**Kick-off: four-axis servo arm kit**

Schools and maker clubs ask us for a small robot arm that pupils can drive by hand first and program later. We'll sell it from our catalogue as a kit: a servo arm with base, shoulder, elbow and claw, its controller, a cordless gamepad and a wall supply. Plan for 1,500 a year. It's a cheap product, and price decides most orders.

What it must do:
- Lift 100 g at full reach, for the few seconds of a pick and place. Full reach is at least 230 mm from the shoulder's axis.
- Pick things off the bench it stands on, and swing its base through at least 160°.
- Grip anything from a sheet of card to a smooth 45 mm block, without squeezing the block out.
- Wait empty in any pose while a pupil edits a program.
- Serve five lessons a week for three school years, indoors.

Limits:
- Upright, it fits under a 400 mm shelf. The fixed base stays within a 110 mm square.
- The arm weighs no more than 650 g without its controls. Schools may fasten it to a bench or board.
- Pupils handle it, so no edge may cut. One switch stops all motion.
- A teacher can change a drive with ordinary hand tools.

What it must fit:
- The Uno R3 type board that schools already teach with (68.6 x 53.3 mm, 2.54 mm headers).
- Our stock wall supply: 6 V, 18 W, 5.5 x 2.1 mm plug.
- Later, a small cart. The controller must also drive the cart's two 1 A motors, and may then run from a 6 V battery pack.

We have the usual light-engineering shop: printers, mills, lathes, sheet cutting and folding, and a finishing room. Moulders, foundries, board assemblers and stockists of standard parts are all within reach.

# The design

**What the shoulder has to hold**

The shoulder decides the drives, so I start there. With 100 g at 230 mm, the payload alone asks 0.1 x 9.81 x 0.23 = 0.23 N m. A micro servo stalls at about 0.2 N m, so it's out before the arm weighs anything. The next common size is the standard metal-gear servo: 55 g, 1.08 N m at stall on 6 V, and about a third of that, 0.36 N m, for long holding. It turns 180°, which covers the base's 160°.

I could keep the elbow's servo down at the base and drive the forearm through rods. That takes 55 g off a point 114 mm out, or 0.06 N m, and costs a second set of links and pivots. I put each servo at its own joint.

Stretched level, the shoulder carries about 70 g of upper arm at 52 mm, 85 g of forearm at 116 mm and 135 g of hand at 186 mm: 0.38 N m. The payload at 256 mm adds 0.25, so the worst case is 0.63 N m, 58% of stall. That's fine for seconds. The elbow's share is 0.27 N m, which it can hold for long.

**One cradle for three joints**

Base, shoulder and elbow can share one servo bracket. Moulded brackets would be light, but at 1,500 kits a year each shape has to pay for its own tool. Laser-cut and bent 5052-H32 needs none, and its inside bend radius can be as small as the 2 mm sheet. All sheet pieces are tumbled to take off their edges, and the arm's brackets are anodised black.

The cradle is a web with a flange on one side and two tabs for the servo's ears on the other. The tabs stand 41.2 mm apart for a 40.7 mm case. The servo's middle lies 14.5 mm above the web's back. That leaves 14.5 - 9.95 - 2 = 2.55 mm under the case, just enough for M3 heads 2.4 mm high.

A joint that hangs on the servo's horn alone would put every side load on the output shaft. So the upper arm is a U-bracket: one leg is screwed to the horn, and the other runs on a 3 x 8 x 4 flanged bearing in line with the shaft. Inside, the U measures 52 mm: 17.4 from ear seat to horn face, 32.5 of cradle and a 2.1 mm gap. Two equal U-brackets back to back give 104 mm between shoulder and elbow. The cradle's far corner swings at 41.6 mm from the axis, so it stays at least 4 mm from the screws in the U's back.

The base joint has no second bearing. A turntable would relieve the servo's shaft, but it adds a bearing and plates to a cheap kit. The price is a tilting moment on that shaft. The shoulder stands 20 mm off the base axis, so 0.39 kg adds 0.08 N m, and the turret a little more: 0.72 N m in all. It goes through the two tabs, each 8.4 x 2 mm at its root: 360 N mm / 5.6 mm³ = 64 MPa before any notch effect. Across the first ear hole 4.1 mm of width is left: 360 / 2.73 = 132 MPa, less what the clamped ear carries. I give each root a round 2 mm relief and keep the centres of the web's ear holes 9 mm or more from the tab's face.

**It will tip, so it gets screwed down**

To stand free at full reach on a base 110 mm wide, the arm would have to weigh at least 0.63 / (9.81 x 0.055) = 1.2 kg in all. The whole arm may weigh 650 g, so ballast is out and the base must take bench screws. A flat plate would need feet to clear the nuts beneath it. I use two channels back to back, 29 mm high, with decks 43 mm deep. M5 screws with 15 mm washers slip in between the decks at the four corners, and the driver comes down through the 8 mm holes above. The U is too deep for a brake's punch, so its decks are formed over a mandrel.

**A claw that doesn't squeeze the block out**

The simplest claw is two geared jaws that swing. With jaws 87 mm long, a 45 mm block tilts each by 15°. That wedge has a slope of 0.27, hardly less than the friction of about 0.3 I can count on, so a little dust or a jerk lets the block slide out. I need fingers that stay parallel.

Each finger therefore rides on a crank and a pair of guide links, all 31 mm between pivots: a parallelogram. The servo turns one crank, and a sector of module 1.5 teeth turns the other at 1:1, with 28.5 mm between centres. From 2° to 62° the pads go from all but touching to 52.6 mm apart. At 62° the finger's heel is 1 mm from the frame's servo arm, so that is the end. At the other end the servo may turn 4° past shut, to take up play and pinch card. There the crank's arm all but touches the guide link's eye.

Holding 100 g takes 0.98 / (2 x 0.3) = 1.6 N a pad. At its long-holding torque the servo gives 0.36 / (2 x 0.031) = 5.8 N.

The gears need a true centre distance. The servo's 12 mm boss sits in a 12.1 mm pilot, reamed in one jig with the fixed pivots. The 3 mm plates are laser-cut, pivot holes are reamed to 3.05, and the teeth are milled. The posts under the servo are turned.

An L-bracket under the elbow's cradle carries the claw by two small feet. Its short leg puts the claw's plate within 0.5 mm of the elbow axis's level.

**Three amperes for four servos**

The supply gives 3 A; four stalled servos would take 10. Current follows torque, so a lift at full reach takes about 1.5 A at the shoulder, 0.6 at the elbow, 0.5 at the claw and 0.15 for the controller: 2.75 A. That leaves 8% on estimated currents, and little for hard acceleration. A shield on the Uno holds the servo ports on their own 6 V rail, and the processor watches that rail and slows the moves when it sags. Each branch has a resettable fuse, and one slide switch cuts all drives; these small parts aren't drawn. The two cart motors need the battery pack.

The claw's and the elbow's leads run in spiral wrap down the back of the upper arm, and the other two join them lower down. Loops beside the shield pay out as the arm swings away. Shoulder, elbow and claw need extension leads.

**Closing the joints, and opening them again**

The bearing's stud is a set screw that goes in from outside, into a standoff clinched in the cradle. Its lock nut and the horn screws go in from outside too. So the forearm slides into the upper arm complete, and comes out the same way with a key, a spanner and a screwdriver. The base servo is the slow one: the shoulder servo covers its horn screws, so the upper arm and that servo must come off first. The claw's lifts off after its ear screws and the centre screw, reached through the crank.

**Against the brief**

- Reach: met; 262 mm shut, 246 mm wide open.
- 100 g at full reach: met on torque for seconds, at 0.63 of 1.08 N m. Whether the base servo's shaft bears the 0.72 N m of tilt is to be tested.
- Off the bench: met. With the upper arm 20° above level and the elbow bent 100°, the open tips could go 10 mm below the bench top. Toward the other side the elbow bends down only 60°, so it reaches the bench only far out.
- Base swing: met, 180°.
- Grip: 45 mm block met, with 52.6 mm. Card is to be tested, because it depends on the play in the pivots.
- Waiting in any pose: missed. Stretched level, the empty arm asks 0.38 N m against 0.36. Programs should fold it to wait. There's no brake, so it also sags when switched off. Before release the shoulder needs a spring that pushes the arm toward upright from either side and carries most of its weight.
- Three school years: to be tested. I estimate a peak near 120 MPa at the base cradle's tab roots and more at their ear holes, reversed. The sheet's fatigue strength of about 117 is for 500 million cycles; 600 lessons of 100 lifts make 60,000, and for so few it bears more. Whether that's enough at the ear holes has to be worked out before release. The base servo's shaft is the other doubt. If either fails, the base needs a turntable before release. The servos' gears and brushes must last those lifts too, or the kit needs better servos.
- Height 355 mm, fixed base 93 x 90 mm with the cradle's overhang, about 550 g: met.
- Uno R3 board: met; the shield has its outline and header rows. The cordless gamepad's receiver plugs into it.
- Supply: the plug fits. One lift at a time isn't shown, at an estimated 2.75 of 3 A; it has to be measured, and the spring must bring it down. All axes at full speed are too much for it.
- Cart motors: from the pack only, which must give 4 x 2.5 + 2 x 1 = 12 A if all servos stall. Whether the motor driver carries 1 A a side without overheating is to be tested.
- One switch stops all motion: missed in part. It cuts all drives, but a raised arm then sinks. Before release shoulder and elbow need friction discs that hold the loaded arm without current. Their grip has to be worked out together with the spring, because the servos must lift against it on 3 A. The model still lacks both the spring and the discs, and it has no turntable.
- Hand tools: met. Edges: tumbled, to be checked by hand.
- Price: not costed; that has to be done for 1,500 a year before release.

design.py (build123d, millimetres) builds the pieces and their assembly, and ends with product, the parts list, where each made piece names the folder of its shop programs. Part 1 of 2:

FILE: design.py
"""Four-axis servo arm kit: bent aluminium brackets, four standard servos, a geared claw, and its controller."""
from math import acos, cos, degrees, radians, sin, tan

from build123d import *


# ---- Pose
BASE_ANGLE = 3               # turret from +x
SHOULDER_ANGLE = 48          # upper arm above +x
FOREARM_ANGLE = 122          # forearm from +x
CRANK_ANGLE = 36             # claw cranks from the claw's centre line

# ---- Bracket system
SHEET = 2
BEND_R = 2                   # least inside radius of 5052-H32
HUB_HOLE = 8                 # clears the horn's centre screw
HOLE_CIRCLE = 14             # standard disc horn
M3, M3_HOLE, M4_HOLE = 3, 3.2, 4.3
EDGE = 0.3                   # chamfer on turned pieces
STRAP_W = 25                 # width of U- and L-brackets

# ---- Standard servo; z = 0 under its ears, the shaft on the z axis
SERVO_L, SERVO_W, SERVO_H = 40.7, 19.9, 42.9
SERVO_BELOW = 26.8           # case below the ears
SHAFT_OFFSET = 10            # shaft from the middle of the case
EAR_SPAN, EAR_W, EAR_T, EAR_HOLE = 54, 18.5, 2.5, 4.5
EAR_PITCH_X, EAR_PITCH_Y = 48.5, 10
COVER_TOP, LABEL_TOP, TURRET_TOP, BOSS_TOP = 9.5, 10.6, 11, 12.2
TURRET_D, BOSS_D = 18, 12
SEAMS = (-21.5, -2)
LEAD_Z, GROMMET_L = -22, 2.5
CASE_SCREW_X, CASE_SCREW_Y = 35.5, 15
SPLINE_TEETH, SPLINE_D, SPLINE_ROOT = 25, 5.9, 5.4      # 25T servo spline
SHAFT_TOP = SERVO_H - SERVO_BELOW

# ---- Standard 25T disc horn
HORN_D, HORN_T, HORN_HUB_D, HORN_H = 20, 3, 9, 4.7
HORN_FACE = 17.4             # above the underside of the servo's ears
HORN_FLOOR = HORN_FACE - SHAFT_TOP
SPLINE_PLAY = 0.05

# ---- Base channel
BASE_L, BASE_H, DECK_W, DECK_R = 90, 29, 43, 5
DECK_GROUP, GROUP_PITCH = 31, 34     # hole groups from the web, and along it
DECK_SINGLE = 14

# ---- Servo cradle
CRADLE_L, CRADLE_W, CRADLE_H = 58, 32.5, 25.5
FLANGE_L, TAB_GAP, WING_FROM = 40, SERVO_L + 0.5, 9
SERVO_MID = 14.5             # servo's middle plane above the web's back
WEB_GROUP, THIRD_GROUP = 21.5, 11.5  # from the flange's back
WING_HOLES = (13.5, 23.5)    # clear of the tabs' roots, which carry the arm's tilting moment at the base
BEND_RELIEF_R = 2            # round relief beside each tab's root
CORNER_R = 2

# ---- Long U-bracket and L-bracket
U_W, U_PIVOT = 56, 52
U_LEG_HOLES = (18, 35)       # from the pivot
U_BACK_HOLE = 19
L_LONG, L_SHORT = 23, 16     # hole groups from the corner

# ---- Idler pivot: F693ZZ flanged bearing on an M3 stud in a self-clinching standoff
BEARING_D, BEARING_W, BEARING_FLANGE_D, BEARING_FLANGE_T = 8, 4, 9.5, 0.9
BEARING_SEAT = BEARING_D - 0.01      # light press; the flange and the lock nut keep the bearing in
INNER_RING_D, SHIELD_D = 4.8, 6.8
STANDOFF_D, STANDOFF_L = 4.2, 3      # clinched in the cradle's flange; its end is the inner ring's shoulder
STUD_L = 12

# ---- Claw; x from its foot toward the tips, y toward the servo's arm, z toward the servo
PLATE = 3
FOOT_T, FOOT_W, FOOT_L, FOOT_H, FOOT_R = 1.5, 20, 13, 11, 6
FOOT_SCREW_X, FOOT_SCREW_PITCH = 9.5, 10
MODULE, TEETH, PRESSURE_ANGLE, BACKLASH = 1.5, 19, 20, 0.15
SECTOR_TEETH, FIRST_TOOTH, ROOT_FILLET = 7, 72, 0.8
GEAR_X, GEAR_Y = 28, MODULE * TEETH / 2
GUIDE_X, GUIDE_Y = 49, 5
LINK_L = 31                  # cranks and guide links: a parallelogram
CRANK_W, GUIDE_W, GUIDE_EYE = 9, 4, 8
PIVOT_HOLE, END_PLAY = 3.05, 0.1     # the lock nuts set the end play
DRIVER_HOLE = 6              # in the drive crank, for the horn's centre screw
CRANK_SHUT, CRANK_OPEN = 2, 62
OVERTRAVEL = 4               # the servo turns on past shut, through the play of teeth and pivots, to pinch thin work
FINGER_L, FINGER_W, PAD_L, PAD_PITCH, PAD_GROOVE = 35, 5, 10, 2, 0.5
PAD_TOE = 0.3                # degrees that a pad leans in at its tip: it lies flat once the grip has taken up the pivots' play
TIP_SCREW = (29, -1.8)
SERVO_ARM_W, SERVO_ARM_END, SLOT_W, FRAME_SIDE = 18, 53, 7, 23
FRAME_HOLES = ((17, 3.5), (41, 8))   # place and size on the centre line
PILOT_HOLE, SLOT_FROM = 12.1, 9.5    # reamed with the pivots: it takes the servo's boss and sets the gears' centre distance
POST_D, POST_L, SPACER_D = 6, 8.6, 7
SPIGOT_D, SPIGOT_EDGE = EAR_HOLE - 0.1, 0.2      # a post's end in the servo's ear
SPIGOT_L = EAR_T - 0.05      # the screw's washer seats on the spigot and only nips the plastic
WASHER_T, NUT_H, LOCK_NUT_H = 0.5, 2.4, 4

# ---- Shield: Uno R3 outline and header rows; origin at its front left corner
BOARD_L, BOARD_W, BOARD_T, BOARD_R = 68.6, 53.3, 1.6, 2
PITCH, PIN, PIN_HOLE = 2.54, 0.6, 1.0
CONTACT = PIN - 0.02         # a socket grips its pin
UNO_ROWS = {"power": (27.94, 2.54, 8), "analog": (50.8, 2.54, 6), "high": (18.8, 50.8, 10), "low": (45.72, 50.8, 8)}     # first pin, pins
HEADER_H, HEADER_PIN_L, HEADER_DEPTH = 8.5, 12.2, 6.2
MAIN_Z = 2                   # underside above the table
SHIELD_Z = MAIN_Z + HEADER_H - HEADER_DEPTH + HEADER_PIN_L       # its pins bottom in the sockets, which keeps it off the USB shell
PAD_SOCKET = (37.5, 39.5)
PAD_PINS = [13 * group + 4 * pin for group in (-1, 0, 1) for pin in (-1, 0, 1)]     # nine-pin gamepad port
SOCKET_L, SOCKET_W, SOCKET_H = 41, 9, 14
NOSE_L, NOSE_W, NOSE_H = 38, 6.5, 9
SERVO_HEADER, SERVO_PORTS = (63.5, 35), 6
POWER_TERMINAL, AUX_TERMINAL, MOTOR_TERMINAL = (4.5, 47.5), (4.5, 22), (64.3, 14)
POWER_PITCH, MOTOR_PITCH, TERMINAL_HOLE = 5, 3.5, 1.3
JACK = (12, 7.5)             # its centre pin's tag
JACK_TAGS, JACK_SLOT = ((0, 0, 90), (-6, 0, 90), (-3, -4.7, 0)), (3, 1)      # place and turn of each tag; its slot
RUMBLE_JUMPER, SUPPLY_JUMPERS = (12, 48), ((18.5, 7.6), (18.5, 13.1))
I2C_PORT, I2C_PINS, SERIAL_PORT = (29, 31.5), (18.8, 46.7), (47, 31.5)
PLUG_L, PLUG_PIN_L = 14, 6
COUPLING_W, COUPLING_T, COUPLING_BACK, COUPLING_SHROUD = 10.2, 4, 10, 8      # socket of a servo extension lead

# ---- Receiver, gamepad and adapter
RECEIVER_L, RECEIVER_W, RECEIVER_H = 44, 11.5, 39
PAD_FACE, POD_X, POD_D = 46, 44.5, 42
STICK_X, STICK_Y, STICK_D, CAP_D, BUTTON_STEP = 21, -20, 31, 18, 12
GRIP_ROOT, GRIP_END, SEAM_Z = (POD_X, 0, 31), (65, -54, 10), 28
GRIP = ((0, 16, 13), (8, 20, 17), (20, 19.5, 17.5), (36, 16.5, 16), (50, 14, 14), (57, 11.5, 11.5), (61, 7.5, 7.5), (62.6, 3, 3))     # along it, half width, half height
ADAPTER_L, ADAPTER_H, ADAPTER_R, ADAPTER_CROWN, ADAPTER_SEAM = 67, 26, 2.5, 3.5, 6
ADAPTER_BACK = (((0, 40), (18, 37.5), (33, 38)), ((33, 38), (36, 40.5)), ((36, 40.5), (52, 40), (ADAPTER_L, 38.5)))      # scoop, step and hump: along it, width
BLADE_X, BLADE_PITCH, BLADE_L, BLADE_W, BLADE_T = 47.5, 12.7, 16, 6.3, 1.5       # NEMA 1-15 plug
BLADE_BOSS, CORD_Y, RELIEF_L = 4, 9, 14
BARREL_D, BARREL_CORE_D, BARREL_L, BARREL_GRIP_D, BARREL_GRIP_L = 5.5, 4.9, 9.5, 9, 20
SEAM = 0.3                   # width and depth of the joint between two mouldings
CORE_D, WRAP_D, CORD_D = 1.3, 6.6, 2.8

# ---- Worked out
UPPER_ARM = 2 * U_PIVOT
FOREARM = 2 * SHAFT_OFFSET + L_LONG
PIVOT_GAP = U_W - 2 * SHEET - CRADLE_W - HORN_FACE
STANDOFF_PROUD = STANDOFF_L - SHEET
CLAW_EARS = PLATE / 2 + POST_L + EAR_T
CRANK_TOP = CLAW_EARS - HORN_FACE
SPACER_L = round(-CRANK_TOP - PLATE / 2 - END_PLAY, 1)
FINGER_Z = CRANK_TOP + WASHER_T + END_PLAY
FINGER_TOP = FINGER_Z + 2 * PLATE
HEEL = (GEAR_X - GUIDE_X, GEAR_Y - GUIDE_Y)      # a finger's crank pivot from its guide pivot
PAD_Y = -round(GUIDE_Y + LINK_L * sin(radians(CRANK_SHUT)) - 0.05, 1)
ROOT_R, TIP_R = MODULE * (TEETH / 2 - 1.25), MODULE * (TEETH / 2 + 1)
UP = (Align.CENTER, Align.CENTER, Align.MIN)
DOWN = (Align.CENTER, Align.CENTER, Align.MAX)
ON_X_AXIS = (Align.CENTER, Align.MIN)
DIAMOND = [(HOLE_CIRCLE / 2, 0), (0, HOLE_CIRCLE / 2), (-HOLE_CIRCLE / 2, 0), (0, -HOLE_CIRCLE / 2)]
EARS = [(-SHAFT_OFFSET + i * EAR_PITCH_X / 2, j * EAR_PITCH_Y / 2) for i in (-1, 1) for j in (-1, 1)]
CASE_SCREWS = [(-SHAFT_OFFSET + i * CASE_SCREW_X / 2, j * CASE_SCREW_Y / 2) for i in (-1, 1) for j in (-1, 1)]
POSTS = [(GEAR_X + y, GEAR_Y - x) for x, y in EARS]
FRAME_PIVOTS = [(GEAR_X, -GEAR_Y), (GUIDE_X, -GUIDE_Y), (GUIDE_X, GUIDE_Y)]
STANDOFF_HOLE = (SHAFT_OFFSET, 0, SERVO_MID)     # in the cradle's flange, in line with the servo's shaft
FOOT_SCREWS = [(FOOT_SCREW_X, j * FOOT_SCREW_PITCH / 2) for j in (-1, 1)]


def polar(radius, angle):
    return radius * cos(radians(angle)), radius * sin(radians(angle))


def row(count, pitch):
    return [(k - (count - 1) / 2) * pitch for k in range(count)]


def spline_points(play=0.0):
    return [polar(((SPLINE_ROOT if k % 2 else SPLINE_D) + play) / 2, 180 * k / SPLINE_TEETH) for k in range(2 * SPLINE_TEETH)]


def u_section(width, height):
    """Sheet bent to a U that stands on the x axis."""
    with BuildSketch() as s:
        RectangleRounded(width, 2 * height, BEND_R + SHEET, align=ON_X_AXIS)
        with Locations((0, SHEET)):
            RectangleRounded(width - 2 * SHEET, 2 * height, BEND_R, align=ON_X_AXIS, mode=Mode.SUBTRACT)
        Rectangle(width, height, align=ON_X_AXIS, mode=Mode.INTERSECT)
    return s.sketch


def l_section(length, height, thickness):
    """Sheet bent to an L, with its corner at the origin and an inside radius of one thickness."""
    corner = (Align.MIN, Align.MIN)
    with BuildSketch() as s:
        RectangleRounded(2 * length, 2 * height, 2 * thickness, align=corner)
        with Locations((thickness, thickness)):
            RectangleRounded(2 * length, 2 * height, thickness, align=corner, mode=Mode.SUBTRACT)
        Rectangle(length, height, align=corner, mode=Mode.INTERSECT)
    return s.sketch


def hole_groups(centres, hub=HUB_HOLE, turn=0):
    """The system's hole group: four screw holes round a hub hole."""
    with BuildSketch() as s:
        with Locations(*centres):
            Circle(hub / 2)
            with PolarLocations(HOLE_CIRCLE / 2, 4, start_angle=turn):
                Circle(M3_HOLE / 2)
    return s.sketch


def strap_end(reach):
    """A strap's leg from the x axis, rounded about a point at that reach."""
    with BuildSketch() as s:
        Rectangle(STRAP_W, reach, align=ON_X_AXIS)
        with Locations((0, reach)):
            Circle(STRAP_W / 2)
    return s.sketch


# ---------------------------------------------------------------- Brackets
def make_base_channel():
    """Web on z = 0, its length along x."""
    groups = row(3, GROUP_PITCH)
    with BuildPart() as p:
        extrude(Plane.YZ * u_section(BASE_H, DECK_W), BASE_L / 2, both=True)
        fillet(p.edges().filter_by(Axis.Y).group_by(Axis.Z)[-1], DECK_R)
        extrude(Plane.XZ * hole_groups([(x, DECK_GROUP) for x in groups]), BASE_H, both=True, mode=Mode.SUBTRACT)
        with BuildSketch(Plane.XZ):
            with Locations(*[(x, DECK_GROUP + HOLE_CIRCLE / 2) for x in (-DECK_SINGLE, DECK_SINGLE)]):
                Circle(M3_HOLE / 2)
        extrude(amount=BASE_H, both=True, mode=Mode.SUBTRACT)
        extrude(hole_groups([(x, 0) for x in groups]), SHEET, mode=Mode.SUBTRACT)    # the web's groups
    return p.part


def make_cradle():
    """Web on z = 0, the flange's back on y = 0, the two servo tabs at y = CRADLE_W."""
    bend_starts = CRADLE_W - SHEET - BEND_R
    shafts = (-SHAFT_OFFSET, SHAFT_OFFSET)
    with BuildPart() as p:
        extrude(Plane.YZ * Pos(CRADLE_W / 2, 0) * u_section(CRADLE_W, CRADLE_H), CRADLE_L / 2, both=True)
        with BuildSketch() as plan:
            with Locations((0, WING_FROM)):
                RectangleRounded(CRADLE_L, CRADLE_W, CORNER_R, align=ON_X_AXIS)
            Rectangle(FLANGE_L, CRADLE_W, align=ON_X_AXIS)
            with Locations((0, bend_starts)):
                Rectangle(TAB_GAP, CRADLE_W, align=ON_X_AXIS, mode=Mode.SUBTRACT)
            with Locations(*[(i * (TAB_GAP / 2 - BEND_RELIEF_R), bend_starts) for i in (-1, 1)]):    # bend reliefs
                Circle(BEND_RELIEF_R, mode=Mode.SUBTRACT)
        extrude(amount=CRADLE_H, mode=Mode.INTERSECT)
        fillet(p.edges().filter_by(Axis.Y).group_by(Axis.Z)[-1], CORNER_R)
        with BuildSketch():                                                                   # the web runs on between the tabs
            with Locations((0, bend_starts)):
                RectangleRounded(TAB_GAP - 4 * BEND_RELIEF_R, 2 * (SHEET + BEND_R), CORNER_R)
        extrude(amount=SHEET)
        extrude(hole_groups([(x, WEB_GROUP) for x in shafts]), SHEET, mode=Mode.SUBTRACT)
        extrude(hole_groups([(0, THIRD_GROUP)], turn=45), SHEET, mode=Mode.SUBTRACT)
        with Locations(*[(i * EAR_PITCH_X / 2, y, SHEET) for i in (-1, 1) for y in WING_HOLES]):
            Hole(M4_HOLE / 2, SHEET)
        extrude(Plane.XZ * hole_groups([(x, SERVO_MID) for x in shafts], hub=M3_HOLE), -SHEET, mode=Mode.SUBTRACT)
        with Locations(Plane(STANDOFF_HOLE, z_dir=(0, -1, 0))):
            Hole(STANDOFF_D / 2, SHEET)
        with BuildSketch(Plane.XZ.offset(-CRADLE_W)):                                         # standard servo ears
            with Locations((0, SERVO_MID)), GridLocations(EAR_PITCH_X, EAR_PITCH_Y, 2, 2):
                Circle(M4_HOLE / 2)
        extrude(amount=SHEET, mode=Mode.SUBTRACT)
    return p.part


def make_u_bracket():
    """Back on z = 0, the pivot along x."""
    with BuildPart() as p:
        extrude(Plane.XZ * u_section(U_W, U_PIVOT + STRAP_W), STRAP_W / 2, both=True)
        extrude(Plane.YZ * strap_end(U_PIVOT), U_W, both=True, mode=Mode.INTERSECT)
        extrude(Plane.YZ * hole_groups([(0, U_PIVOT)], hub=BEARING_SEAT), U_W, both=True, mode=Mode.SUBTRACT)
        with BuildSketch(Plane.YZ):
            with Locations(*[(0, U_PIVOT - s) for s in U_LEG_HOLES]):
                Circle(M3_HOLE / 2)
        extrude(amount=U_W, both=True, mode=Mode.SUBTRACT)
        extrude(hole_groups([(0, 0)]), SHEET, mode=Mode.SUBTRACT)
        with Locations((-U_BACK_HOLE, 0, SHEET), (U_BACK_HOLE, 0, SHEET)):
            Hole(M3_HOLE / 2, SHEET)
    return p.part


def make_l_bracket():
    """Long leg on z = 0 along +x, short leg up at x = 0."""
    with BuildPart() as p:
        extrude(Plane.XZ * l_section(L_LONG + STRAP_W, L_SHORT + STRAP_W, SHEET), STRAP_W / 2, both=True)
        extrude(Rot(0, 0, -90) * strap_end(L_LONG), L_SHORT + STRAP_W, mode=Mode.INTERSECT)
        extrude(Plane.YZ * strap_end(L_SHORT), L_LONG + STRAP_W, mode=Mode.INTERSECT)
        extrude(hole_groups([(L_LONG, 0)]), SHEET, mode=Mode.SUBTRACT)
        extrude(Plane.YZ * hole_groups([(0, L_SHORT)]), SHEET, mode=Mode.SUBTRACT)
    return p.part


# ---------------------------------------------------------------- Claw
def make_claw_foot():
    """Leg on z = 0 along +x, the sole up at x = 0."""
    with BuildPart() as p:
        extrude(Plane.XZ * l_section(FOOT_L, FOOT_H, FOOT_T), FOOT_W / 2, both=True)
        fillet(p.edges().filter_by(Axis.X).group_by(Axis.Z)[-1], FOOT_R)
        fillet(p.edges().filter_by(Axis.Z).group_by(Axis.X)[-1], CORNER_R)
        with Locations(*FOOT_SCREWS):
            Hole(M3_HOLE / 2)
        with Locations(Plane.YZ), Locations((0, (HOLE_CIRCLE - PLATE) / 2)):
            Hole(M3_HOLE / 2)
    return p.part


def make_claw_frame():
    heel, nose = 2 * FOOT_T + 1, GUIDE_X + GUIDE_EYE / 2 + 0.5
    back, front = GEAR_X - SERVO_ARM_W / 2, GEAR_X + SERVO_ARM_W / 2
    with BuildPart() as p:
        with BuildSketch() as s:
            Polygon((heel, -FOOT_W / 2), (back, -FRAME_SIDE + 2), (front, -FRAME_SIDE + 2), (nose, -FOOT_W / 2 + 1), (nose, FOOT_W / 2 - 1), (front, FRAME_SIDE + 1),
                    (front, SERVO_ARM_END), (back, SERVO_ARM_END), (back, FRAME_SIDE + 1), (heel, FOOT_W / 2), align=None)
            fillet(s.vertices(), CORNER_R)
            with Locations((GEAR_X, GEAR_Y + SLOT_FROM)):
                RectangleRounded(SLOT_W, POSTS[0][1] - GEAR_Y - SLOT_FROM - POST_D / 2 - 1, 1, align=ON_X_AXIS, mode=Mode.SUBTRACT)
        extrude(amount=PLATE)
        with Locations((GEAR_X, GEAR_Y, PLATE)):
            CounterSinkHole(PILOT_HOLE / 2, PILOT_HOLE / 2 + EDGE, counter_sink_angle=90)
        with Locations(*POSTS, *FOOT_SCREWS):
            Hole(M3_HOLE / 2)
        with Locations(*FRAME_PIVOTS):
            Hole(PIVOT_HOLE / 2)
        for x, d in FRAME_HOLES:
            with Locations((x, 0)):
                Hole(d / 2)
    return p.part


def crank_outline(first_tooth):
    """A crank along +x with a sector of involute teeth, from that angle on."""
    base_r = GEAR_Y * cos(radians(PRESSURE_ANGLE))
    involute = lambda r: degrees(tan(acos(base_r / r)) - acos(base_r / r))
    half = lambda r: 90 / TEETH - degrees(BACKLASH / 2 / GEAR_Y) + involute(GEAR_Y) - involute(r)
    flank = lambda side: [polar(r, side * half(r)) for r in (base_r, GEAR_Y, TIP_R)]
    with BuildSketch() as tooth:
        with BuildLine():
            ThreePointArc(*flank(1))
            ThreePointArc(*flank(-1))
            Line(flank(1)[2], flank(-1)[2])
            Polyline(flank(1)[0], polar(ROOT_R - 1, half(base_r)), polar(ROOT_R - 1, -half(base_r)), flank(-1)[0])
        make_face()
    with BuildSketch() as s:
        Circle(ROOT_R)
        with PolarLocations(0, SECTOR_TEETH, start_angle=first_tooth, angular_range=SECTOR_TEETH * 360 / TEETH):
            add(tooth.sketch)
        with Locations((LINK_L / 2, 0)):
            SlotCenterToCenter(LINK_L, CRANK_W)
        fillet([v for v in s.vertices() if abs(Vector(v).length - ROOT_R) < 0.01], ROOT_FILLET)
        with Locations(*DIAMOND[::2]):
            Circle(M3_HOLE / 2, mode=Mode.SUBTRACT)
        with Locations((LINK_L, 0)):
            Circle(PIVOT_HOLE / 2, mode=Mode.SUBTRACT)
    return s.sketch


def make_drive_crank():
    with BuildPart() as p:
        extrude(crank_outline(-FIRST_TOOTH - (SECTOR_TEETH - 1) * 360 / TEETH), PLATE)
        Hole(DRIVER_HOLE / 2)
    return p.part


def make_idler_crank():
    with BuildPart() as p:
        extrude(crank_outline(FIRST_TOOTH + 180 / TEETH), PLATE)
        Hole(PIVOT_HOLE / 2)
    return p.part


def make_guide_link():
    with BuildPart() as p:
        with BuildSketch() as s:
            Rectangle(LINK_L, GUIDE_W, align=(Align.MIN, Align.CENTER))
            with Locations((0, 0), (LINK_L, 0)):
                Circle(GUIDE_EYE / 2)
            fillet([v for v in s.vertices() if abs(abs(v.Y) - GUIDE_W / 2) < 0.01], CORNER_R)
        extrude(amount=PLATE)
        with Locations((0, 0), (LINK_L, 0)):
            Hole(PIVOT_HOLE / 2)
    return p.part


def make_finger_plate():
    """Guide pivot at the origin, the tip along +x, the serrated pad toward -y."""
    pad, toe = FINGER_L - PAD_L, PAD_L * tan(radians(PAD_TOE))
    with BuildPart() as p:
        with BuildSketch() as s:
            Polygon((0, -FINGER_W / 2), (pad - 4, -FINGER_W / 2), (pad, PAD_Y), (FINGER_L, PAD_Y - toe), (FINGER_L, -FINGER_W / 2),
                    (FINGER_L - FINGER_W, FINGER_W / 2), (0, FINGER_W / 2), align=None)
            fillet([v for v in s.vertices() if v.X > 1], 1)
            SlotCenterPoint((HEEL[0] / 2, HEEL[1] / 2), HEEL, CRANK_W)
            with Locations(*[(pad + PAD_L / 2 + x, PAD_Y - PAD_GROOVE) for x in row(4, PAD_PITCH)]):
                RegularPolygon(2 * PAD_GROOVE, 4, mode=Mode.SUBTRACT)
        extrude(amount=PLATE)
        with Locations((0, 0), HEEL):
            Hole(PIVOT_HOLE / 2)
        with Locations(TIP_SCREW):
            Hole(M3_HOLE / 2)
    return p.part


def make_servo_post():
    """Tapped M3 through; the servo's ear lies on the shoulder, round the spigot."""
    with BuildPart() as p:
        Cylinder(POST_D / 2, POST_L, align=UP)
        chamfer(p.edges().group_by(Axis.Z)[0], EDGE)
        Cylinder(SPIGOT_D / 2, POST_L + SPIGOT_L, align=UP)
        chamfer(p.edges().group_by(Axis.Z)[-1], SPIGOT_EDGE)
        Hole(M3 / 2)
    return p.part


def make_spacer():
    with BuildPart() as p:
        Cylinder(SPACER_D / 2, SPACER_L, align=UP)
        chamfer(p.edges().filter_by(GeomType.CIRCLE), EDGE)
        Hole(M3_HOLE / 2)
    return p.part


# ---------------------------------------------------------------- Bought: servo, horn, bearing, fasteners
def make_servo_case():
    middle = (-SHAFT_OFFSET, 0)
    with BuildPart() as p:
        with BuildSketch(Plane.XY.offset(-SERVO_BELOW)), Locations(middle):
            RectangleRounded(SERVO_L, SERVO_W, 1.5)
        extrude(amount=SERVO_BELOW)
        chamfer(p.edges().group_by(Axis.Z)[0], 0.5)
        with BuildSketch(), Locations(middle):               # gear cover
            RectangleRounded(SERVO_L - 0.5, SERVO_W, 1.5)
        extrude(amount=COVER_TOP)
        chamfer(p.edges().group_by(Axis.Z)[-1], 0.8)
        with BuildSketch(Plane.XY.offset(COVER_TOP)), Locations((-1.5 * SHAFT_OFFSET, 0)):
            RectangleRounded(2 * SHAFT_OFFSET, SERVO_W - 4, 1.5)
        extrude(amount=LABEL_TOP - COVER_TOP)
        with BuildSketch(Plane.XZ), Locations((-1.5 * SHAFT_OFFSET, COVER_TOP)):      # gusset at the end of the label's plinth
            Trapezoid(2 * SHAFT_OFFSET + 6, LABEL_TOP - COVER_TOP, 20, align=ON_X_AXIS)
        extrude(amount=0.7, both=True)
        Cylinder(TURRET_D / 2, TURRET_TOP, align=UP)
        Cylinder(BOSS_D / 2, BOSS_TOP, align=UP)
        with BuildSketch():                                  # slotted ears
            with Locations(middle):
                RectangleRounded(EAR_SPAN, EAR_W, 1)
            with Locations(*EARS):
                Circle(EAR_HOLE / 2, mode=Mode.SUBTRACT)
            with Locations(middle), GridLocations(EAR_SPAN, EAR_PITCH_Y, 2, 2):
                Rectangle(EAR_SPAN - EAR_PITCH_X, 2.5, mode=Mode.SUBTRACT)
        extrude(amount=EAR_T)
        with BuildSketch(Plane.XZ), Locations((-SHAFT_OFFSET, EAR_T)):       # ribs on the ears
            Trapezoid(EAR_SPAN - 1, 2, 17, align=ON_X_AXIS)
        extrude(amount=0.7, both=True)
        for z in SEAMS:
            with BuildSketch(Plane.XY.offset(z)), Locations(middle):
                Rectangle(EAR_SPAN, EAR_SPAN)
                RectangleRounded(SERVO_L - 0.5, SERVO_W - 0.5, 1.3, mode=Mode.SUBTRACT)
            extrude(amount=0.3, mode=Mode.SUBTRACT)
        with BuildSketch(Plane.YZ), Locations((0, LEAD_Z)):  # lead's grommet
            RectangleRounded(5.5, 4, 1.5)
        extrude(amount=SERVO_L / 2 - SHAFT_OFFSET + GROMMET_L)
        with Locations(*[(x, y, -SERVO_BELOW) for x, y in CASE_SCREWS]):
            Cylinder(1.9, 1.4, align=UP, mode=Mode.SUBTRACT)
            Cylinder(1, SERVO_BELOW + 3, align=UP, mode=Mode.SUBTRACT)
        Cylinder(SPLINE_D / 2 + 0.08, BOSS_TOP, align=UP, mode=Mode.SUBTRACT)        # output shaft and gear
        with Locations((0, 0, 3.9)):
            Cylinder(8.3, 4.2, align=UP, mode=Mode.SUBTRACT)
    return p.part


def make_servo_output():
    with BuildPart() as p:
        with Locations((0, 0, 0.2)):
            Cylinder(SPLINE_D / 2 + 0.05, BOSS_TOP - 0.2, align=UP)
        with Locations((0, 0, 4)):
            Cylinder(8, 4, align=UP)
        with BuildSketch(Plane.XY.offset(BOSS_TOP)):
            Polygon(*spline_points(), align=None)
        extrude(amount=SHAFT_TOP - BOSS_TOP)
        with Locations((0, 0, SHAFT_TOP)):
            Hole(M3 / 2, 6.5)
    return p.part


def make_horn():
    """Face on z = 0, the hub toward +z."""
    with BuildPart() as p:
        Cylinder(HORN_D / 2, HORN_T, align=UP)
        Cylinder(HORN_HUB_D / 2, HORN_H, align=UP)
        chamfer([e for e in p.edges().filter_by(GeomType.CIRCLE) if e.radius > HORN_HUB_D or e.center().Z > HORN_T + 1], EDGE)
        with BuildSketch(Plane.XY.offset(HORN_FLOOR)):       # 25T spline
            Polygon(*spline_points(SPLINE_PLAY), align=None)
        extrude(amount=HORN_H, mode=Mode.SUBTRACT)
        Hole(M3_HOLE / 2)
        with Locations(*DIAMOND):
            Hole(M3 / 2)
    return p.part


def make_screw(d, length):
    """Pan head with a cross recess, ISO 7045."""
    head_d, head_h = {2: (3.6, 1.4), 3: (5.6, 2.4), 4: (8, 3.1)}[d]
    with BuildPart() as p:
        Cylinder(head_d / 2, head_h, align=UP)
        fillet(p.edges().group_by(Axis.Z)[-1], 0.55 * head_h)
        Cylinder(d / 2, length, align=DOWN)
        chamfer(p.edges().group_by(Axis.Z)[0], 0.12 * d)
        with BuildSketch(Plane.XY.offset(head_h)):
            Rectangle(0.5 * head_d, 0.12 * head_d)
            Rectangle(0.12 * head_d, 0.5 * head_d)
        extrude(amount=-0.6 * head_h, mode=Mode.SUBTRACT)
    return p.part


def make_set_screw(d, length):
    """ISO 4026, its top face on z = 0."""
    with BuildPart() as p:
        Cylinder(d / 2, length, align=DOWN)
        chamfer(p.edges().group_by(Axis.Z)[0], 0.12 * d)
        with BuildSketch():
            RegularPolygon(d / 4, 6, major_radius=False)
        extrude(amount=-2, mode=Mode.SUBTRACT)
    return p.part


def make_standoff():
    """Self-clinching, tapped M3 through; its head lies flush at z = 0, and the bearing rides up the chamfer."""
    with BuildPart() as p:
        Cylinder(STANDOFF_D / 2, STANDOFF_L, align=UP)
        chamfer(p.edges().group_by(Axis.Z)[-1], 0.15)
        Hole(M3 / 2)
    return p.part


def make_nut(d, locking=False):
    """ISO 4032, or ISO 10511 with its nylon collar."""
    flats, height = {3: (5.5, NUT_H), 4: (7, 3.2)}[d]
    with BuildPart() as p:
        Cylinder(0.58 * flats, height, align=UP)
        chamfer(p.edges().filter_by(GeomType.CIRCLE), 0.075 * flats)
        with BuildSketch():
            RegularPolygon(flats / 2, 6, major_radius=False)
        extrude(amount=height, mode=Mode.INTERSECT)
        if locking:
            Cylinder(2.6, LOCK_NUT_H, align=UP)
            chamfer(p.edges().group_by(Axis.Z)[-1], 0.4)
        Hole(d / 2)
    return p.part


def make_ring(bore, outside, height):
    with BuildPart() as p:
        Cylinder(outside / 2, height, align=UP)
        Hole(bore / 2)
    return p.part


def make_outer_ring():
    """With its shields; the flange at the top."""
    with BuildPart() as p:
        Cylinder(BEARING_D / 2, BEARING_W, align=UP)
        with Locations((0, 0, BEARING_W)):
            Cylinder(BEARING_FLANGE_D / 2, BEARING_FLANGE_T, align=DOWN)
        with Locations((0, 0, 0), (0, 0, BEARING_W)):
            Cylinder(SHIELD_D / 2, 0.6, mode=Mode.SUBTRACT)
        Hole(INNER_RING_D / 2 + 0.02)
    return p.part


# ---------------------------------------------------------------- Controller
def header_middle(name):
    x, y, count = UNO_ROWS[name]
    return x + (count - 1) * PITCH / 2, y


def shield_holes():
    """Hole size and places for each plug-in part of the shield."""
    along_x = lambda at, steps: [(at[0] + s, at[1]) for s in steps]
    along_y = lambda at, steps: [(at[0], at[1] + s) for s in steps]
    return {
        **{name: (PIN_HOLE, along_x(header_middle(name), row(UNO_ROWS[name][2], PITCH))) for name in UNO_ROWS},
        "gamepad": (PIN_HOLE, along_x(PAD_SOCKET, PAD_PINS)),
        "servos": (PIN_HOLE, [pin for port in along_y(SERVO_HEADER, row(SERVO_PORTS, PITCH)) for pin in along_x(port, row(3, PITCH))]),
        "battery": (TERMINAL_HOLE, along_y(POWER_TERMINAL, row(2, POWER_PITCH))),
        "aux": (TERMINAL_HOLE, along_y(AUX_TERMINAL, row(4, MOTOR_PITCH))),
        "motors": (TERMINAL_HOLE, along_y(MOTOR_TERMINAL, row(4, MOTOR_PITCH))),
        "serial": (PIN_HOLE, along_x(SERIAL_PORT, row(4, PITCH))),
        "i2c": (PIN_HOLE, along_x(I2C_PORT, row(4, PITCH))),
        "i2c pins": (PIN_HOLE, along_x(I2C_PINS, row(3, PITCH))),
        **{f"jumper {k}": (PIN_HOLE, along_y(at, row(2, PITCH))) for k, at in enumerate((RUMBLE_JUMPER, *SUPPLY_JUMPERS), 1)},
    }


def make_shield():
    with BuildPart() as p:
        with BuildSketch():
            RectangleRounded(BOARD_L, BOARD_W, BOARD_R, align=(Align.MIN, Align.MIN))
            for d, places in shield_holes().values():
                with Locations(*places):
                    Circle(d / 2, mode=Mode.SUBTRACT)
            for x, y, turn in JACK_TAGS:
                with Locations((JACK[0] + x, JACK[1] + y)):
                    SlotOverall(*JACK_SLOT, rotation=turn, mode=Mode.SUBTRACT)
        extrude(amount=BOARD_T)
    return p.part


def make_stacking_header(count, tails=HEADER_PIN_L):
    """Socket strip on the board's top at z = 0."""
    with BuildPart() as p:
        Box(count * PITCH - 0.1, PITCH, HEADER_H, align=UP)
        with GridLocations(PITCH, 0, count, 1):
            Box(PIN, PIN, tails, align=DOWN)
            with Locations((0, 0, HEADER_H)):
                Box(1, 1, 6, align=DOWN, mode=Mode.SUBTRACT)
    return p.part


def make_pin_header(across, along):
    with BuildPart() as p:
        Box(across * PITCH, along * PITCH, PITCH, align=UP)
        with GridLocations(PITCH, PITCH, across, along), Locations((0, 0, -3)):
            Box(PIN, PIN, 11.5, align=UP)
    return p.part


def make_plug(ways, length):
    """Crimp housing or jumper cap for 2.54 pins; its mouth on z = 0."""
    with BuildPart() as p:
        Box(ways * PITCH, PITCH - 0.1, length, align=UP)
        with GridLocations(PITCH, 0, ways, 1):
            Box(PIN, CONTACT, PLUG_PIN_L + 0.2, align=UP, mode=Mode.SUBTRACT)
            if length == PLUG_L:                             # windows for the contacts' latches
                with Locations((0, PITCH / 2, 4)):
                    Box(1.5, 0.8, 3, mode=Mode.SUBTRACT)
    return p.part


def make_lead_socket():
    """Shrouded pins of an extension lead; the plug bottoms on z = 0."""
    with BuildPart() as p:
        with Locations((0, 0, -COUPLING_BACK)):
            Box(COUPLING_W, COUPLING_T, COUPLING_BACK + COUPLING_SHROUD, align=UP)
        Box(3 * PITCH + 0.2, PITCH + 0.1, COUPLING_SHROUD, align=UP, mode=Mode.SUBTRACT)
        with GridLocations(PITCH, 0, 3, 1):
            Box(PIN, PIN, PLUG_PIN_L, align=UP)
    return p.part


def make_terminal(ways, pitch, height):
    """Screw terminal block; the wires enter from -x."""
    with BuildPart() as p:
        Box(7.4, ways * pitch, height, align=UP)
        chamfer(p.edges().filter_by(Axis.Y).group_by(Axis.Z)[-1], 1.2)
        with GridLocations(0, pitch, 1, ways):
            Cylinder(0.5, 3.5, align=DOWN)
            with Locations((0, 0, height)):
                Cylinder(0.38 * pitch, 2, align=DOWN, mode=Mode.SUBTRACT)
            with Locations((0, 0, height - 2)):              # slotted screw head in its well
                Cylinder(0.32 * pitch, 1.3, align=UP)
            with Locations((0, 0, height - 1.3)):
                Box(0.7 * pitch, 0.5, 1, align=UP, mode=Mode.SUBTRACT)
            with Locations((-3.7, 0, 3)):
                Box(8, 0.65 * pitch, 3, mode=Mode.SUBTRACT)
    return p.part


def make_jack(tags=()):
    """5.5 x 2.1 barrel socket, its mouth toward -x."""
    with BuildPart() as p:
        with BuildSketch(Plane.YZ.offset(0.7)):
            Rectangle(9, 6.5, align=ON_X_AXIS)
            with Locations((0, 6.5)):
                Circle(4.2)
        extrude(amount=-11)
        with Locations((-12, 0)):
            Box(3.4, 9, 11, align=UP)
        with BuildSketch(Plane.YZ.offset(-13.7)), Locations((0, 6.5)):
            Circle(3.1)
            Circle(1, mode=Mode.SUBTRACT)
        extrude(amount=9.5, mode=Mode.SUBTRACT)
        for x, y, turn in tags:
            with Locations((x, y, 0)):
                Box(2.2, 0.6, 5.6, rotation=(0, 0, turn))
    return p.part


def make_gamepad_socket():
    with BuildPart() as p:
        with BuildSketch():
            RectangleRounded(SOCKET_L, SOCKET_W, 2)
        extrude(amount=SOCKET_H)
        with BuildSketch(Plane.XY.offset(SOCKET_H)):
            RectangleRounded(NOSE_L, NOSE_W - 0.02, 1.5)
        extrude(amount=-NOSE_H - 0.5, mode=Mode.SUBTRACT)
        with Locations(*[(x, 0) for x in PAD_PINS]):
            Cylinder(0.4, 3, align=DOWN)
    return p.part


def make_receiver():
    with BuildPart() as p:
        with BuildSketch():
            RectangleRounded(RECEIVER_L, RECEIVER_W, 3)
        extrude(amount=RECEIVER_H)
        fillet(p.edges().group_by(Axis.Z)[-1], 1.5)
        with BuildSketch(Plane.XZ), Locations((0, RECEIVER_H / 2 - 2)), GridLocations(RECEIVER_L + 11, 7, 2, 4):     # finger grips
            Circle(6.2)
        extrude(amount=RECEIVER_W, both=True, mode=Mode.SUBTRACT)
        with BuildSketch(Plane.XZ):                          # seam between the two shells
            Rectangle(2 * RECEIVER_L, 2 * RECEIVER_H, align=ON_X_AXIS)
            Rectangle(RECEIVER_L - 6 * SEAM, RECEIVER_H - SEAM, align=ON_X_AXIS, mode=Mode.SUBTRACT)
        extrude(amount=SEAM / 2, both=True, mode=Mode.SUBTRACT)
        with BuildSketch(Plane.XZ.offset(RECEIVER_W / 2)):   # thumb hollow over an arched ridge
            with Locations((0, 8)):
                RectangleRounded(RECEIVER_L - 8, RECEIVER_H - 11, 2, align=ON_X_AXIS)
            with Locations((0, -25)):
                Circle(40, mode=Mode.SUBTRACT)
        extrude(amount=-0.5, mode=Mode.SUBTRACT)
        with Locations((-2, 0, RECEIVER_H)):                 # link lamp
            Hole(1, 0.6)
        with BuildSketch():
            RectangleRounded(NOSE_L, NOSE_W, 1.5)
        extrude(amount=-NOSE_H)
    return p.part


def make_main_board():
    """Uno R3 with its chip, capacitors and solder tails; its underside on z = 0."""
    with BuildPart() as p:
        with BuildSketch():
            RectangleRounded(BOARD_L, BOARD_W, BOARD_R, align=(Align.MIN, Align.MIN))
        extrude(amount=BOARD_T)
        with Locations((46, 17, BOARD_T)):
            Box(35, 9, 7, align=UP)
        with Locations((17.5, 6, BOARD_T), (24.5, 8, BOARD_T)):
            Cylinder(3, 5.5, align=UP)
        for name, (x, y, count) in UNO_ROWS.items():
            with Locations(header_middle(name)), GridLocations(PITCH, 0, count, 1):
                Box(PIN, PIN, MAIN_Z, align=DOWN)
        with Locations(JACK, (8, 38)):
            Cylinder(1, MAIN_Z, align=DOWN)
    return p.part


def make_main_sockets(names):
    """One of the main board's two socket rows, in the board's coordinates."""
    first, last = UNO_ROWS[names[0]], UNO_ROWS[names[-1]]
    start, end = first[0] - PITCH / 2, last[0] + (last[2] - 0.5) * PITCH
    with BuildPart() as p:
        with Locations(((start + end) / 2, first[1])):
            Box(end - start, PITCH, HEADER_H, align=UP)
        with Locations((last[0] - PITCH + 0.3, first[1], HEADER_H)):
            Box(0.8, PITCH, HEADER_H - 1, align=DOWN, mode=Mode.SUBTRACT)
        for name in names:
            with Locations((*header_middle(name), HEADER_H)), GridLocations(PITCH, 0, UNO_ROWS[name][2], 1):
                Box(PIN, CONTACT, HEADER_DEPTH, align=DOWN, mode=Mode.SUBTRACT)
    return p.part


def make_usb_socket():
    """USB type B, its mouth toward -x."""
    with BuildPart() as p:
        Box(16, 12, 10.9, align=UP)
        with BuildSketch(Plane.YZ.offset(-8)), Locations((0, 5.6)):
            RectangleRounded(8.5, 7.8, 1)
            Rectangle(5.6, 3.2, mode=Mode.SUBTRACT)
        extrude(amount=9, mode=Mode.SUBTRACT)
    return p.part


def turned(profile, at):
    """A body of revolution about an upright axis through that point."""
    with BuildPart() as p:
        with BuildSketch(Plane.XZ):
            Polygon(*profile, align=None)
        revolve()
    return Pos(*at) * p.part


def make_gamepad():
    """Wireless two-stick pad that lies on its grips and trigger housings; the grips point to -y."""
    pod, tower, top = POD_D / 2, STICK_D / 2, PAD_FACE
    way = Vector(GRIP_END) - Vector(GRIP_ROOT)
    grip_axis = Plane(GRIP_ROOT, x_dir=(-way.Y, way.X, 0), z_dir=way)
    with BuildPart() as p:
        for along, width, height in GRIP:                    # right half: grip, pod, stick tower, triggers
            with BuildSketch(grip_axis.offset(along)):
                Ellipse(width, height)
        loft()
        add(turned([(0, 17), (pod - 5, 17), (pod, 23), (pod, top - 1), (pod - 1, top), (0, top)], (POD_X, 0)))
        add(turned([(0, 17), (tower - 3, 17), (tower, 21), (tower, top - 2.5), (tower - 2, top - 0.5), (11, top - 0.5), (11, top - 4), (10, top - 4), (8.5, top),
                    (6, top + 2), (4, top + 3), (4, top + 7), (CAP_D / 2, top + 8), (CAP_D / 2, top + 10), (6, top + 11.3), (0, top + 12)], (STICK_X, STICK_Y)))
        with BuildSketch(Plane.YZ.offset(POD_X)) as housing:
            Polygon((0, 20), (19, 0), (26, 0), (27, 14), (26, top - 6), (0, top - 3), align=None)
            fillet(housing.vertices().sort_by(Axis.X)[2:], 3)
        extrude(amount=11, both=True)
        with BuildSketch(Plane.XZ.offset(-20)), Locations((POD_X, 32), (POD_X, 18)):
            RectangleRounded(17, 9, 2)
        extrude(amount=-10)
        with BuildSketch(Plane.YZ) as bridge:
            Polygon((-22, 22), (14, 19), (14, top - 5), (-20, top - 5), align=None)
            fillet(bridge.vertices(), 3)
        extrude(amount=POD_X)
        mirror(about=Plane.YZ)
        with BuildSketch(Plane.XY.offset(top)), Locations((-POD_X, 0), (POD_X, 0)):      # cross-shaped hollows for the keys
            Rectangle(35, 13)
            Rectangle(13, 35)
        extrude(amount=-0.7, mode=Mode.SUBTRACT)
        with BuildSketch(Plane.XY.offset(top - 1)):
            with Locations((POD_X, 0)), PolarLocations(BUTTON_STEP, 4):
                Circle(4.8)
            with Locations((-POD_X, 0)), PolarLocations(2.5, 4):
                Polygon((0, 0), (3.5, -3.6), (10, -3.6), (10, 3.6), (3.5, 3.6), align=None)
        extrude(amount=4)
        with BuildSketch(Plane.XY.offset(top - 6)):          # select, mode and start keys
            with Locations((-13, 0), (0, -12)):
                RectangleRounded(7, 4, 0.8)
            with Locations((13, 0)):
                Polygon((-4, -2.6), (4, 0), (-4, 2.6), align=None)
        extrude(amount=3)
        with Locations((-5, -7, top - 5)):                   # mode lamp
            Hole(1, 0.6)
        with Locations((0, -22, 28)):                        # slide switch
            Box(8, 4, 3, mode=Mode.SUBTRACT)
            Box(3, 4, 3)
        with BuildSketch(Plane((0, 0, SEAM_Z), x_dir=(1, 0, 0), z_dir=(0, -0.36, 1))):   # seam between the two shells
            Rectangle(200, 200)
            Rectangle(2 * POD_X + 20, 16, mode=Mode.SUBTRACT)
        extrude(amount=0.4, mode=Mode.SUBTRACT)
    return p.part


def make_adapter():
    """Wall adapter on its side, the blades toward -y and the cord toward -x."""
    middle = (ADAPTER_L / 2, ADAPTER_H / 2)
    with BuildPart() as p:
        for stretch in ADAPTER_BACK:                         # the back is crowned from side to side
            for x, width in stretch:
                with BuildSketch(Plane.YZ.offset(x)):
                    with BuildLine():
                        Polyline((width, -1), (0, -1), (0, ADAPTER_H + 1), (width, ADAPTER_H + 1))
                        ThreePointArc((width, -1), (width + ADAPTER_CROWN, ADAPTER_H / 2), (width, ADAPTER_H + 1))
                    make_face()
            loft()
        with BuildSketch(Plane.XZ), Locations(middle):
            RectangleRounded(ADAPTER_L - 0.2, ADAPTER_H, ADAPTER_R)
        extrude(amount=-ADAPTER_L, mode=Mode.INTERSECT)
        chamfer(p.edges().group_by(Axis.Y)[0], 1)
        with BuildSketch(Plane.XZ.offset(-ADAPTER_SEAM)), Locations(middle):             # seam between base and cap
            Rectangle(2 * ADAPTER_L, 2 * ADAPTER_H)
            RectangleRounded(ADAPTER_L - 2 * SEAM, ADAPTER_H - 2 * SEAM, ADAPTER_R, mode=Mode.SUBTRACT)
        extrude(amount=SEAM, mode=Mode.SUBTRACT)
        with BuildSketch(Plane.XZ), Locations((17, ADAPTER_H / 2)):                      # recess for the rating label
            RectangleRounded(22, ADAPTER_H - 6, 2)
        extrude(amount=-SEAM, mode=Mode.SUBTRACT)
        with BuildSketch(Plane.XZ), Locations((BLADE_X + 2, ADAPTER_H / 2)):
            RectangleRounded(29, ADAPTER_H - 6, 2)
        extrude(amount=BLADE_BOSS)
        with Locations(Plane((0.5, CORD_Y, ADAPTER_H / 2), z_dir=(-1, 0, 0))):           # ribbed strain relief
            Cylinder(2.2, RELIEF_L + 0.5, align=UP)
            for k in range(5):
                with Locations((0, 0, 2.4 * k)):
                    Cylinder(4 - 0.3 * k, 1.5, align=UP)
    return p.part


def make_blade():
    with BuildPart() as p:
        with BuildSketch(Plane.YZ) as s:
            Rectangle(BLADE_L, BLADE_W, align=(Align.MAX, Align.CENTER))
            fillet(s.vertices().group_by(Axis.X)[0], 2)
            with Locations((4.2 - BLADE_L, 0)):
                Circle(1.6, mode=Mode.SUBTRACT)
        extrude(amount=BLADE_T / 2, both=True)
    return p.part


def make_barrel_plug():
    """5.5 x 2.1, without its metal sleeve; the cord enters at z = 0."""
    with BuildPart() as p:
        Cone(2.5, BARREL_GRIP_D / 2, 8, align=UP)
        with Locations((0, 0, 8)):
            Cylinder(BARREL_GRIP_D / 2, BARREL_GRIP_L - 8, align=UP)
        with Locations((0, 0, BARREL_GRIP_L + BARREL_L)):
            Cylinder(BARREL_CORE_D / 2, BARREL_L, align=DOWN)
            Cylinder(BARREL_D / 2, 1.5, align=DOWN)
            Hole(2.1 / 2, 9)
    return p.part


# ---------------------------------------------------------------- Where things stand
def frame(origin, x, z):
    return Plane(origin, x_dir=x, z_dir=z).location


def direction(angle):
    """In the arm's upright plane, from +x."""
    return Vector(cos(radians(angle)), 0, sin(radians(angle)))


def point(place, *at):
    return (place * Pos(*at)).position


def way(place, *along):
    return point(place, *along) - place.position


FLIP, HALF_TURN = Rot(180, 0, 0), Rot(0, 0, 180)
SERVO_IN_CRADLE = Pos(SHAFT_OFFSET, CRADLE_W, SERVO_MID) * Rot(-90, 0, 0)
BASE_AXIS = Vector(-DECK_GROUP + 2 * SHAFT_OFFSET, 0, BASE_H + CRADLE_W + HORN_FACE)
U_MIDDLE = WEB_GROUP + PIVOT_GAP - (U_W / 2 - SHEET)     # the upper arm's middle plane from the base axis

channels = [frame((0, 0, BASE_H / 2), (0, 1, 0), (side, 0, 0)) for side in (-1, 1)]
turret = Pos(BASE_AXIS) * Rot(0, 0, BASE_ANGLE)
shoulder = turret * Pos(-2 * SHAFT_OFFSET, U_MIDDLE, SERVO_MID)
elbow = shoulder * Pos(direction(SHOULDER_ANGLE) * UPPER_ARM)
upper_arm = shoulder * frame(direction(SHOULDER_ANGLE) * U_PIVOT, (0, 1, 0), direction(SHOULDER_ANGLE))
forearm = elbow * frame((0, U_MIDDLE, 0), direction(FOREARM_ANGLE), direction(FOREARM_ANGLE - 90))
cradles = [
    frame((BASE_AXIS.X - SHAFT_OFFSET, SERVO_MID, BASE_H), (1, 0, 0), (0, -1, 0)),
    turret * Pos(-SHAFT_OFFSET, WEB_GROUP) * HALF_TURN,
    forearm * Pos(SHAFT_OFFSET, WEB_GROUP, -SERVO_MID) * HALF_TURN,
]
l_bracket = forearm * Pos(FOREARM, 0, -SERVO_MID - SHEET) * HALF_TURN
claw = forearm * Pos(FOREARM, 0, L_SHORT - SERVO_MID - SHEET)
feet = [claw * turn * Pos(0, 0, PLATE / 2) for turn in (FLIP, Location())]
servos = [*(cradle * SERVO_IN_CRADLE for cradle in cradles), claw * Pos(GEAR_X, GEAR_Y, CLAW_EARS) * FLIP * Rot(0, 0, 90)]
outputs = [servo * Rot(0, 0, turn) for servo, turn in zip(servos, (BASE_ANGLE, SHOULDER_ANGLE, FOREARM_ANGLE - SHOULDER_ANGLE, -CRANK_ANGLE))]
horn_faces = [output * Pos(0, 0, HORN_FACE) for output in outputs]
idler_pivots = [servo * Pos(0, 0, -CRADLE_W) * FLIP for servo in servos[1:3]]     # on the flange's back, z outward

SIDES = (1, -1)              # driven side, idler side
SWING = polar(LINK_L, CRANK_ANGLE)
crank_pins = [claw * Pos(GEAR_X + SWING[0], side * (GEAR_Y + SWING[1])) for side in SIDES]
guide_roots = [claw * Pos(GUIDE_X, side * GUIDE_Y) for side in SIDES]
guide_pins = [claw * Pos(GUIDE_X + SWING[0], side * (GUIDE_Y + SWING[1])) for side in SIDES]
gear_axes = [claw * Pos(GEAR_X, side * GEAR_Y) for side in SIDES]
tip_pins = [pin * Pos(TIP_SCREW[0], side * TIP_SCREW[1]) for pin, side in zip(guide_pins, SIDES)]
guide_pivots = [guide_roots[0], guide_pins[0], guide_roots[1], guide_pins[1]]
UNDER_LINKS, ON_GUIDES = CRANK_TOP - PLATE, FINGER_TOP + END_PLAY + PLATE

boards = Pos(80, -41) * Rot(0, 0, -11)
main_top = boards * Pos(0, 0, MAIN_Z + BOARD_T)
shield_top = boards * Pos(0, 0, SHIELD_Z + BOARD_T)
ports = [shield_top * Pos(SERVO_HEADER[0], SERVO_HEADER[1] + y, PITCH) for y in row(SERVO_PORTS, PITCH)]
gamepad = Pos(145.5, -96) * Rot(0, 0, 32)
adapter = Pos(2, -97) * Rot(0, 0, -44.5)
barrel_plug = frame((-8, -134, BARREL_GRIP_D / 2), (0, 0, -1), (0.5, -0.87, 0))
spare_plugs = [frame((289, -4, PITCH / 2), (0.83, -0.55, 0), (0.55, 0.83, 0)), frame((269, -100, PITCH / 2), (0, 1, 0), (1, 0, 0))]
couplings = [frame((172, 19, COUPLING_T / 2), (0.2, 1, 0), (-1, 0.2, 0)), frame((170, 7.5, COUPLING_T / 2), (0.3, 1, 0), (-1, 0.3, 0)),     # shoulder, elbow: on the table
             frame((88, 16, 19), (0.35, 0, 1), (-1, 0, 0.35))]                                                                              # claw: in the wrap


def names(piece, *numbers):
    """Copies first to last, or one copy."""
    return [f"{piece}-{k}" for k in range(numbers[0], numbers[-1] + 1)]


if __name__ == "__main__":
    m3 = {length: make_screw(3, length) for length in (5, 6, 8, 10, 18)}

    m4_screw, case_screw = make_screw(4, 8), make_screw(2, 26)
    nut, m4_nut, lock_nut, washer = make_nut(3), make_nut(4), make_nut(3, locking=True), make_ring(M3_HOLE, 7, WASHER_T)
    channel, cradle, u_bracket, horn, foot = make_base_channel(), make_cradle(), make_u_bracket(), make_horn(), make_claw_foot()
    guide, finger, post, spacer = make_guide_link(), make_finger_plate(), make_servo_post(), make_spacer()
    case, output = make_servo_case(), make_servo_output()
    standoff, stud = make_standoff(), make_set_screw(M3, STUD_L)
    inner_ring, outer_ring = make_ring(M3, INNER_RING_D, BEARING_W), make_outer_ring()
    header_8, terminal, jumper_pins = make_stacking_header(8), make_terminal(4, MOTOR_PITCH, 8.5), make_pin_header(1, 2)
    plug, lead_socket, jumper, blade = make_plug(3, PLUG_L), make_lead_socket(), make_plug(2, 6.5), make_blade()
    web_bolts = [channels[0] * Pos(side * x, 0) for side in (-1, 1) for x in (HOLE_CIRCLE / 2, GROUP_PITCH + HOLE_CIRCLE / 2)]
    deck_bolts = [Pos(x - DECK_GROUP, y, BASE_H) for x, y in DIAMOND]
    arm_bolts = [upper_arm * Pos(*at) for at in DIAMOND]
    l_bolts = [l_bracket * Pos(L_LONG + x, y, SHEET) for x, y in DIAMOND[::2]]
    sole_bolts = [place * Pos(0, 0, (HOLE_CIRCLE - PLATE) / 2) * Rot(0, 90, 0) for place in feet]
    ear_bolts = [servo * Pos(*at) for servo in servos[:3] for at in EARS]

    assembly = Compound(children=[
        *[place * channel for place in channels],  # Base channel
        *[place * Pos(0, 0, SHEET) * m3[8] for place in web_bolts],  # Web screw
        *[place * FLIP * Pos(0, 0, SHEET) * nut for place in web_bolts],  # Web nut
        *[place * cradle for place in cradles],  # Cradle
        *[place * Pos(0, 0, SHEET) * m3[8] for place in deck_bolts],  # Deck screw
        *[place * FLIP * Pos(0, 0, SHEET) * nut for place in deck_bolts],  # Deck nut
        *[place * case for place in servos],  # Servo case
        *[place * output for place in outputs],  # Servo output
        *[place * Pos(x, y, 1.4 - SERVO_BELOW) * FLIP * case_screw for place in servos for x, y in CASE_SCREWS],  # Servo case screw
        *[place * Pos(0, 0, EAR_T) * m4_screw for place in ear_bolts],  # Ear screw
        *[place * FLIP * Pos(0, 0, SHEET) * Rot(0, 0, 90) * m4_nut for place in ear_bolts],  # Ear nut
        *[place * FLIP * horn for place in horn_faces],  # Horn
        *[place * m3[6] for place in horn_faces],  # Centre screw
        *[place * Pos(x, y, SHEET) * m3[5] for place in horn_faces[:3] for x, y in DIAMOND],  # Horn screw
        *[upper_arm * turn * u_bracket for turn in (FLIP, Location())],  # U bracket
        *[place * Pos(0, 0, SHEET) * m3[8] for place in arm_bolts],  # Arm screw
        *[place * FLIP * Pos(0, 0, SHEET) * nut for place in arm_bolts],  # Arm nut
        *[place * Pos(0, 0, -SHEET) * standoff for place in idler_pivots],  # Pivot standoff
        *[place * Pos(0, 0, STANDOFF_PROUD) * inner_ring for place in idler_pivots],  # Bearing inner ring
        *[place * Pos(0, 0, STANDOFF_PROUD) * outer_ring for place in idler_pivots],  # Bearing outer ring
        *[place * Pos(0, 0, STUD_L - SHEET) * stud for place in idler_pivots],  # Bearing screw
        *[place * Pos(0, 0, STANDOFF_PROUD + BEARING_W) * lock_nut for place in idler_pivots],  # Bearing nut
        l_bracket * make_l_bracket(),  # L bracket-1
        *[place * Pos(0, 0, SHEET) * m3[8] for place in l_bolts],  # Forearm screw
        *[place * FLIP * Pos(0, 0, SHEET) * nut for place in l_bolts],  # Forearm nut
        *[place * foot for place in feet],  # Claw foot
        *[place * Pos(0, 0, FOOT_T) * m3[6] for place in sole_bolts],  # Sole screw
        *[place * FLIP * Pos(0, 0, SHEET) * nut for place in sole_bolts],  # Sole nut
        claw * Pos(0, 0, -PLATE / 2) * make_claw_frame(),  # Claw frame-1
        *[feet[0] * Pos(x, y, FOOT_T) * m3[10] for x, y in FOOT_SCREWS],  # Frame screw
        *[feet[1] * Pos(x, y, FOOT_T) * nut for x, y in FOOT_SCREWS],  # Frame nut
        *[claw * Pos(x, y, PLATE / 2) * post for x, y in POSTS],  # Servo post
        *[claw * Pos(x, y, -PLATE / 2) * FLIP * m3[8] for x, y in POSTS],  # Post screw
        *[claw * Pos(x, y, CLAW_EARS) * washer for x, y in POSTS],  # Post washer
        *[claw * Pos(x, y, CLAW_EARS + WASHER_T) * m3[6] for x, y in POSTS],  # Claw servo screw
        gear_axes[0] * Pos(0, 0, UNDER_LINKS) * Rot(0, 0, CRANK_ANGLE) * make_drive_crank(),  # Drive crank-1
        gear_axes[1] * Pos(0, 0, UNDER_LINKS) * Rot(0, 0, -CRANK_ANGLE) * make_idler_crank(),  # Idler crank-1
        *[horn_faces[3] * Pos(x, y, PLATE) * m3[6] for x, y in DIAMOND[1::2]],  # Crank screw
        *[place * Pos(0, 0, z) * Rot(0, 0, side * CRANK_ANGLE) * guide for place, side in zip(guide_roots, SIDES) for z in (UNDER_LINKS, ON_GUIDES - PLATE)],  # Guide link
        *[place * Pos(0, 0, CRANK_TOP) * washer for place in (*crank_pins, *guide_pins)],  # Finger washer
        *[guide_pins[0] * Pos(0, 0, FINGER_Z + z) * finger for z in (0, PLATE)],  # Finger plate
        *[guide_pins[1] * Pos(0, 0, FINGER_Z + z + PLATE) * FLIP * finger for z in (0, PLATE)],  # Finger plate
        *[place * Pos(0, 0, FINGER_Z) * FLIP * m3[10] for place in tip_pins],  # Tip screw
        *[place * Pos(0, 0, FINGER_TOP) * nut for place in tip_pins],  # Tip nut
        *[place * Pos(0, 0, -PLATE / 2 - SPACER_L) * spacer for place in (*guide_roots, gear_axes[1])],  # Spacer
        *[place * Pos(0, 0, UNDER_LINKS) * FLIP * m3[18] for place in (*guide_pivots, *crank_pins, gear_axes[1])],  # Pivot screw
        *[place * Pos(0, 0, FINGER_TOP) * washer for place in crank_pins],  # Pivot washer
        gear_axes[1] * Pos(0, 0, PLATE / 2) * washer,  # Pivot washer
        *[place * Pos(0, 0, ON_GUIDES) * lock_nut for place in guide_pivots],  # Pivot nut
        *[place * Pos(0, 0, FINGER_TOP + WASHER_T) * lock_nut for place in crank_pins],  # Pivot nut
        gear_axes[1] * Pos(0, 0, PLATE / 2 + WASHER_T) * lock_nut,  # Pivot nut
        boards * Pos(0, 0, MAIN_Z) * make_main_board(),  # Main board-1
        main_top * make_main_sockets(("power", "analog")),  # Main board front sockets-1
        main_top * make_main_sockets(("high", "low")),  # Main board rear sockets-1
        main_top * Pos(1.7, 38) * make_usb_socket(),  # Main board USB socket-1
        main_top * Pos(*JACK) * make_jack(),  # Main board jack-1
        boards * Pos(0, 0, SHIELD_Z) * make_shield(),  # Shield-1
        *[shield_top * Pos(*header_middle(name)) * header_8 for name in ("power", "low")],  # Header 8
        shield_top * Pos(*header_middle("analog")) * make_stacking_header(6),  # Header 6-1
        shield_top * Pos(*header_middle("high")) * make_stacking_header(10),  # Header 10-1
        shield_top * Pos(*SERVO_HEADER) * make_pin_header(3, SERVO_PORTS),  # Servo header-1
        shield_top * Pos(*I2C_PORT) * make_stacking_header(4, tails=3),  # I2C socket-1
        shield_top * Pos(*I2C_PINS) * make_pin_header(3, 1),  # I2C pins-1
        shield_top * Pos(*SERIAL_PORT) * make_pin_header(4, 1),  # Serial pins-1
        shield_top * Pos(*POWER_TERMINAL) * make_terminal(2, POWER_PITCH, 10),  # Battery terminal-1
        shield_top * Pos(*AUX_TERMINAL) * terminal,  # Output terminal-1
        shield_top * Pos(*MOTOR_TERMINAL) * HALF_TURN * terminal,  # Output terminal-2
        shield_top * Pos(*JACK) * make_jack(JACK_TAGS),  # Power jack-1
        *[shield_top * Pos(*at) * jumper_pins for at in (RUMBLE_JUMPER, *SUPPLY_JUMPERS)],  # Jumper pins
        shield_top * Pos(*RUMBLE_JUMPER, PITCH) * Rot(0, 0, 90) * jumper,  # Rumble jumper-1
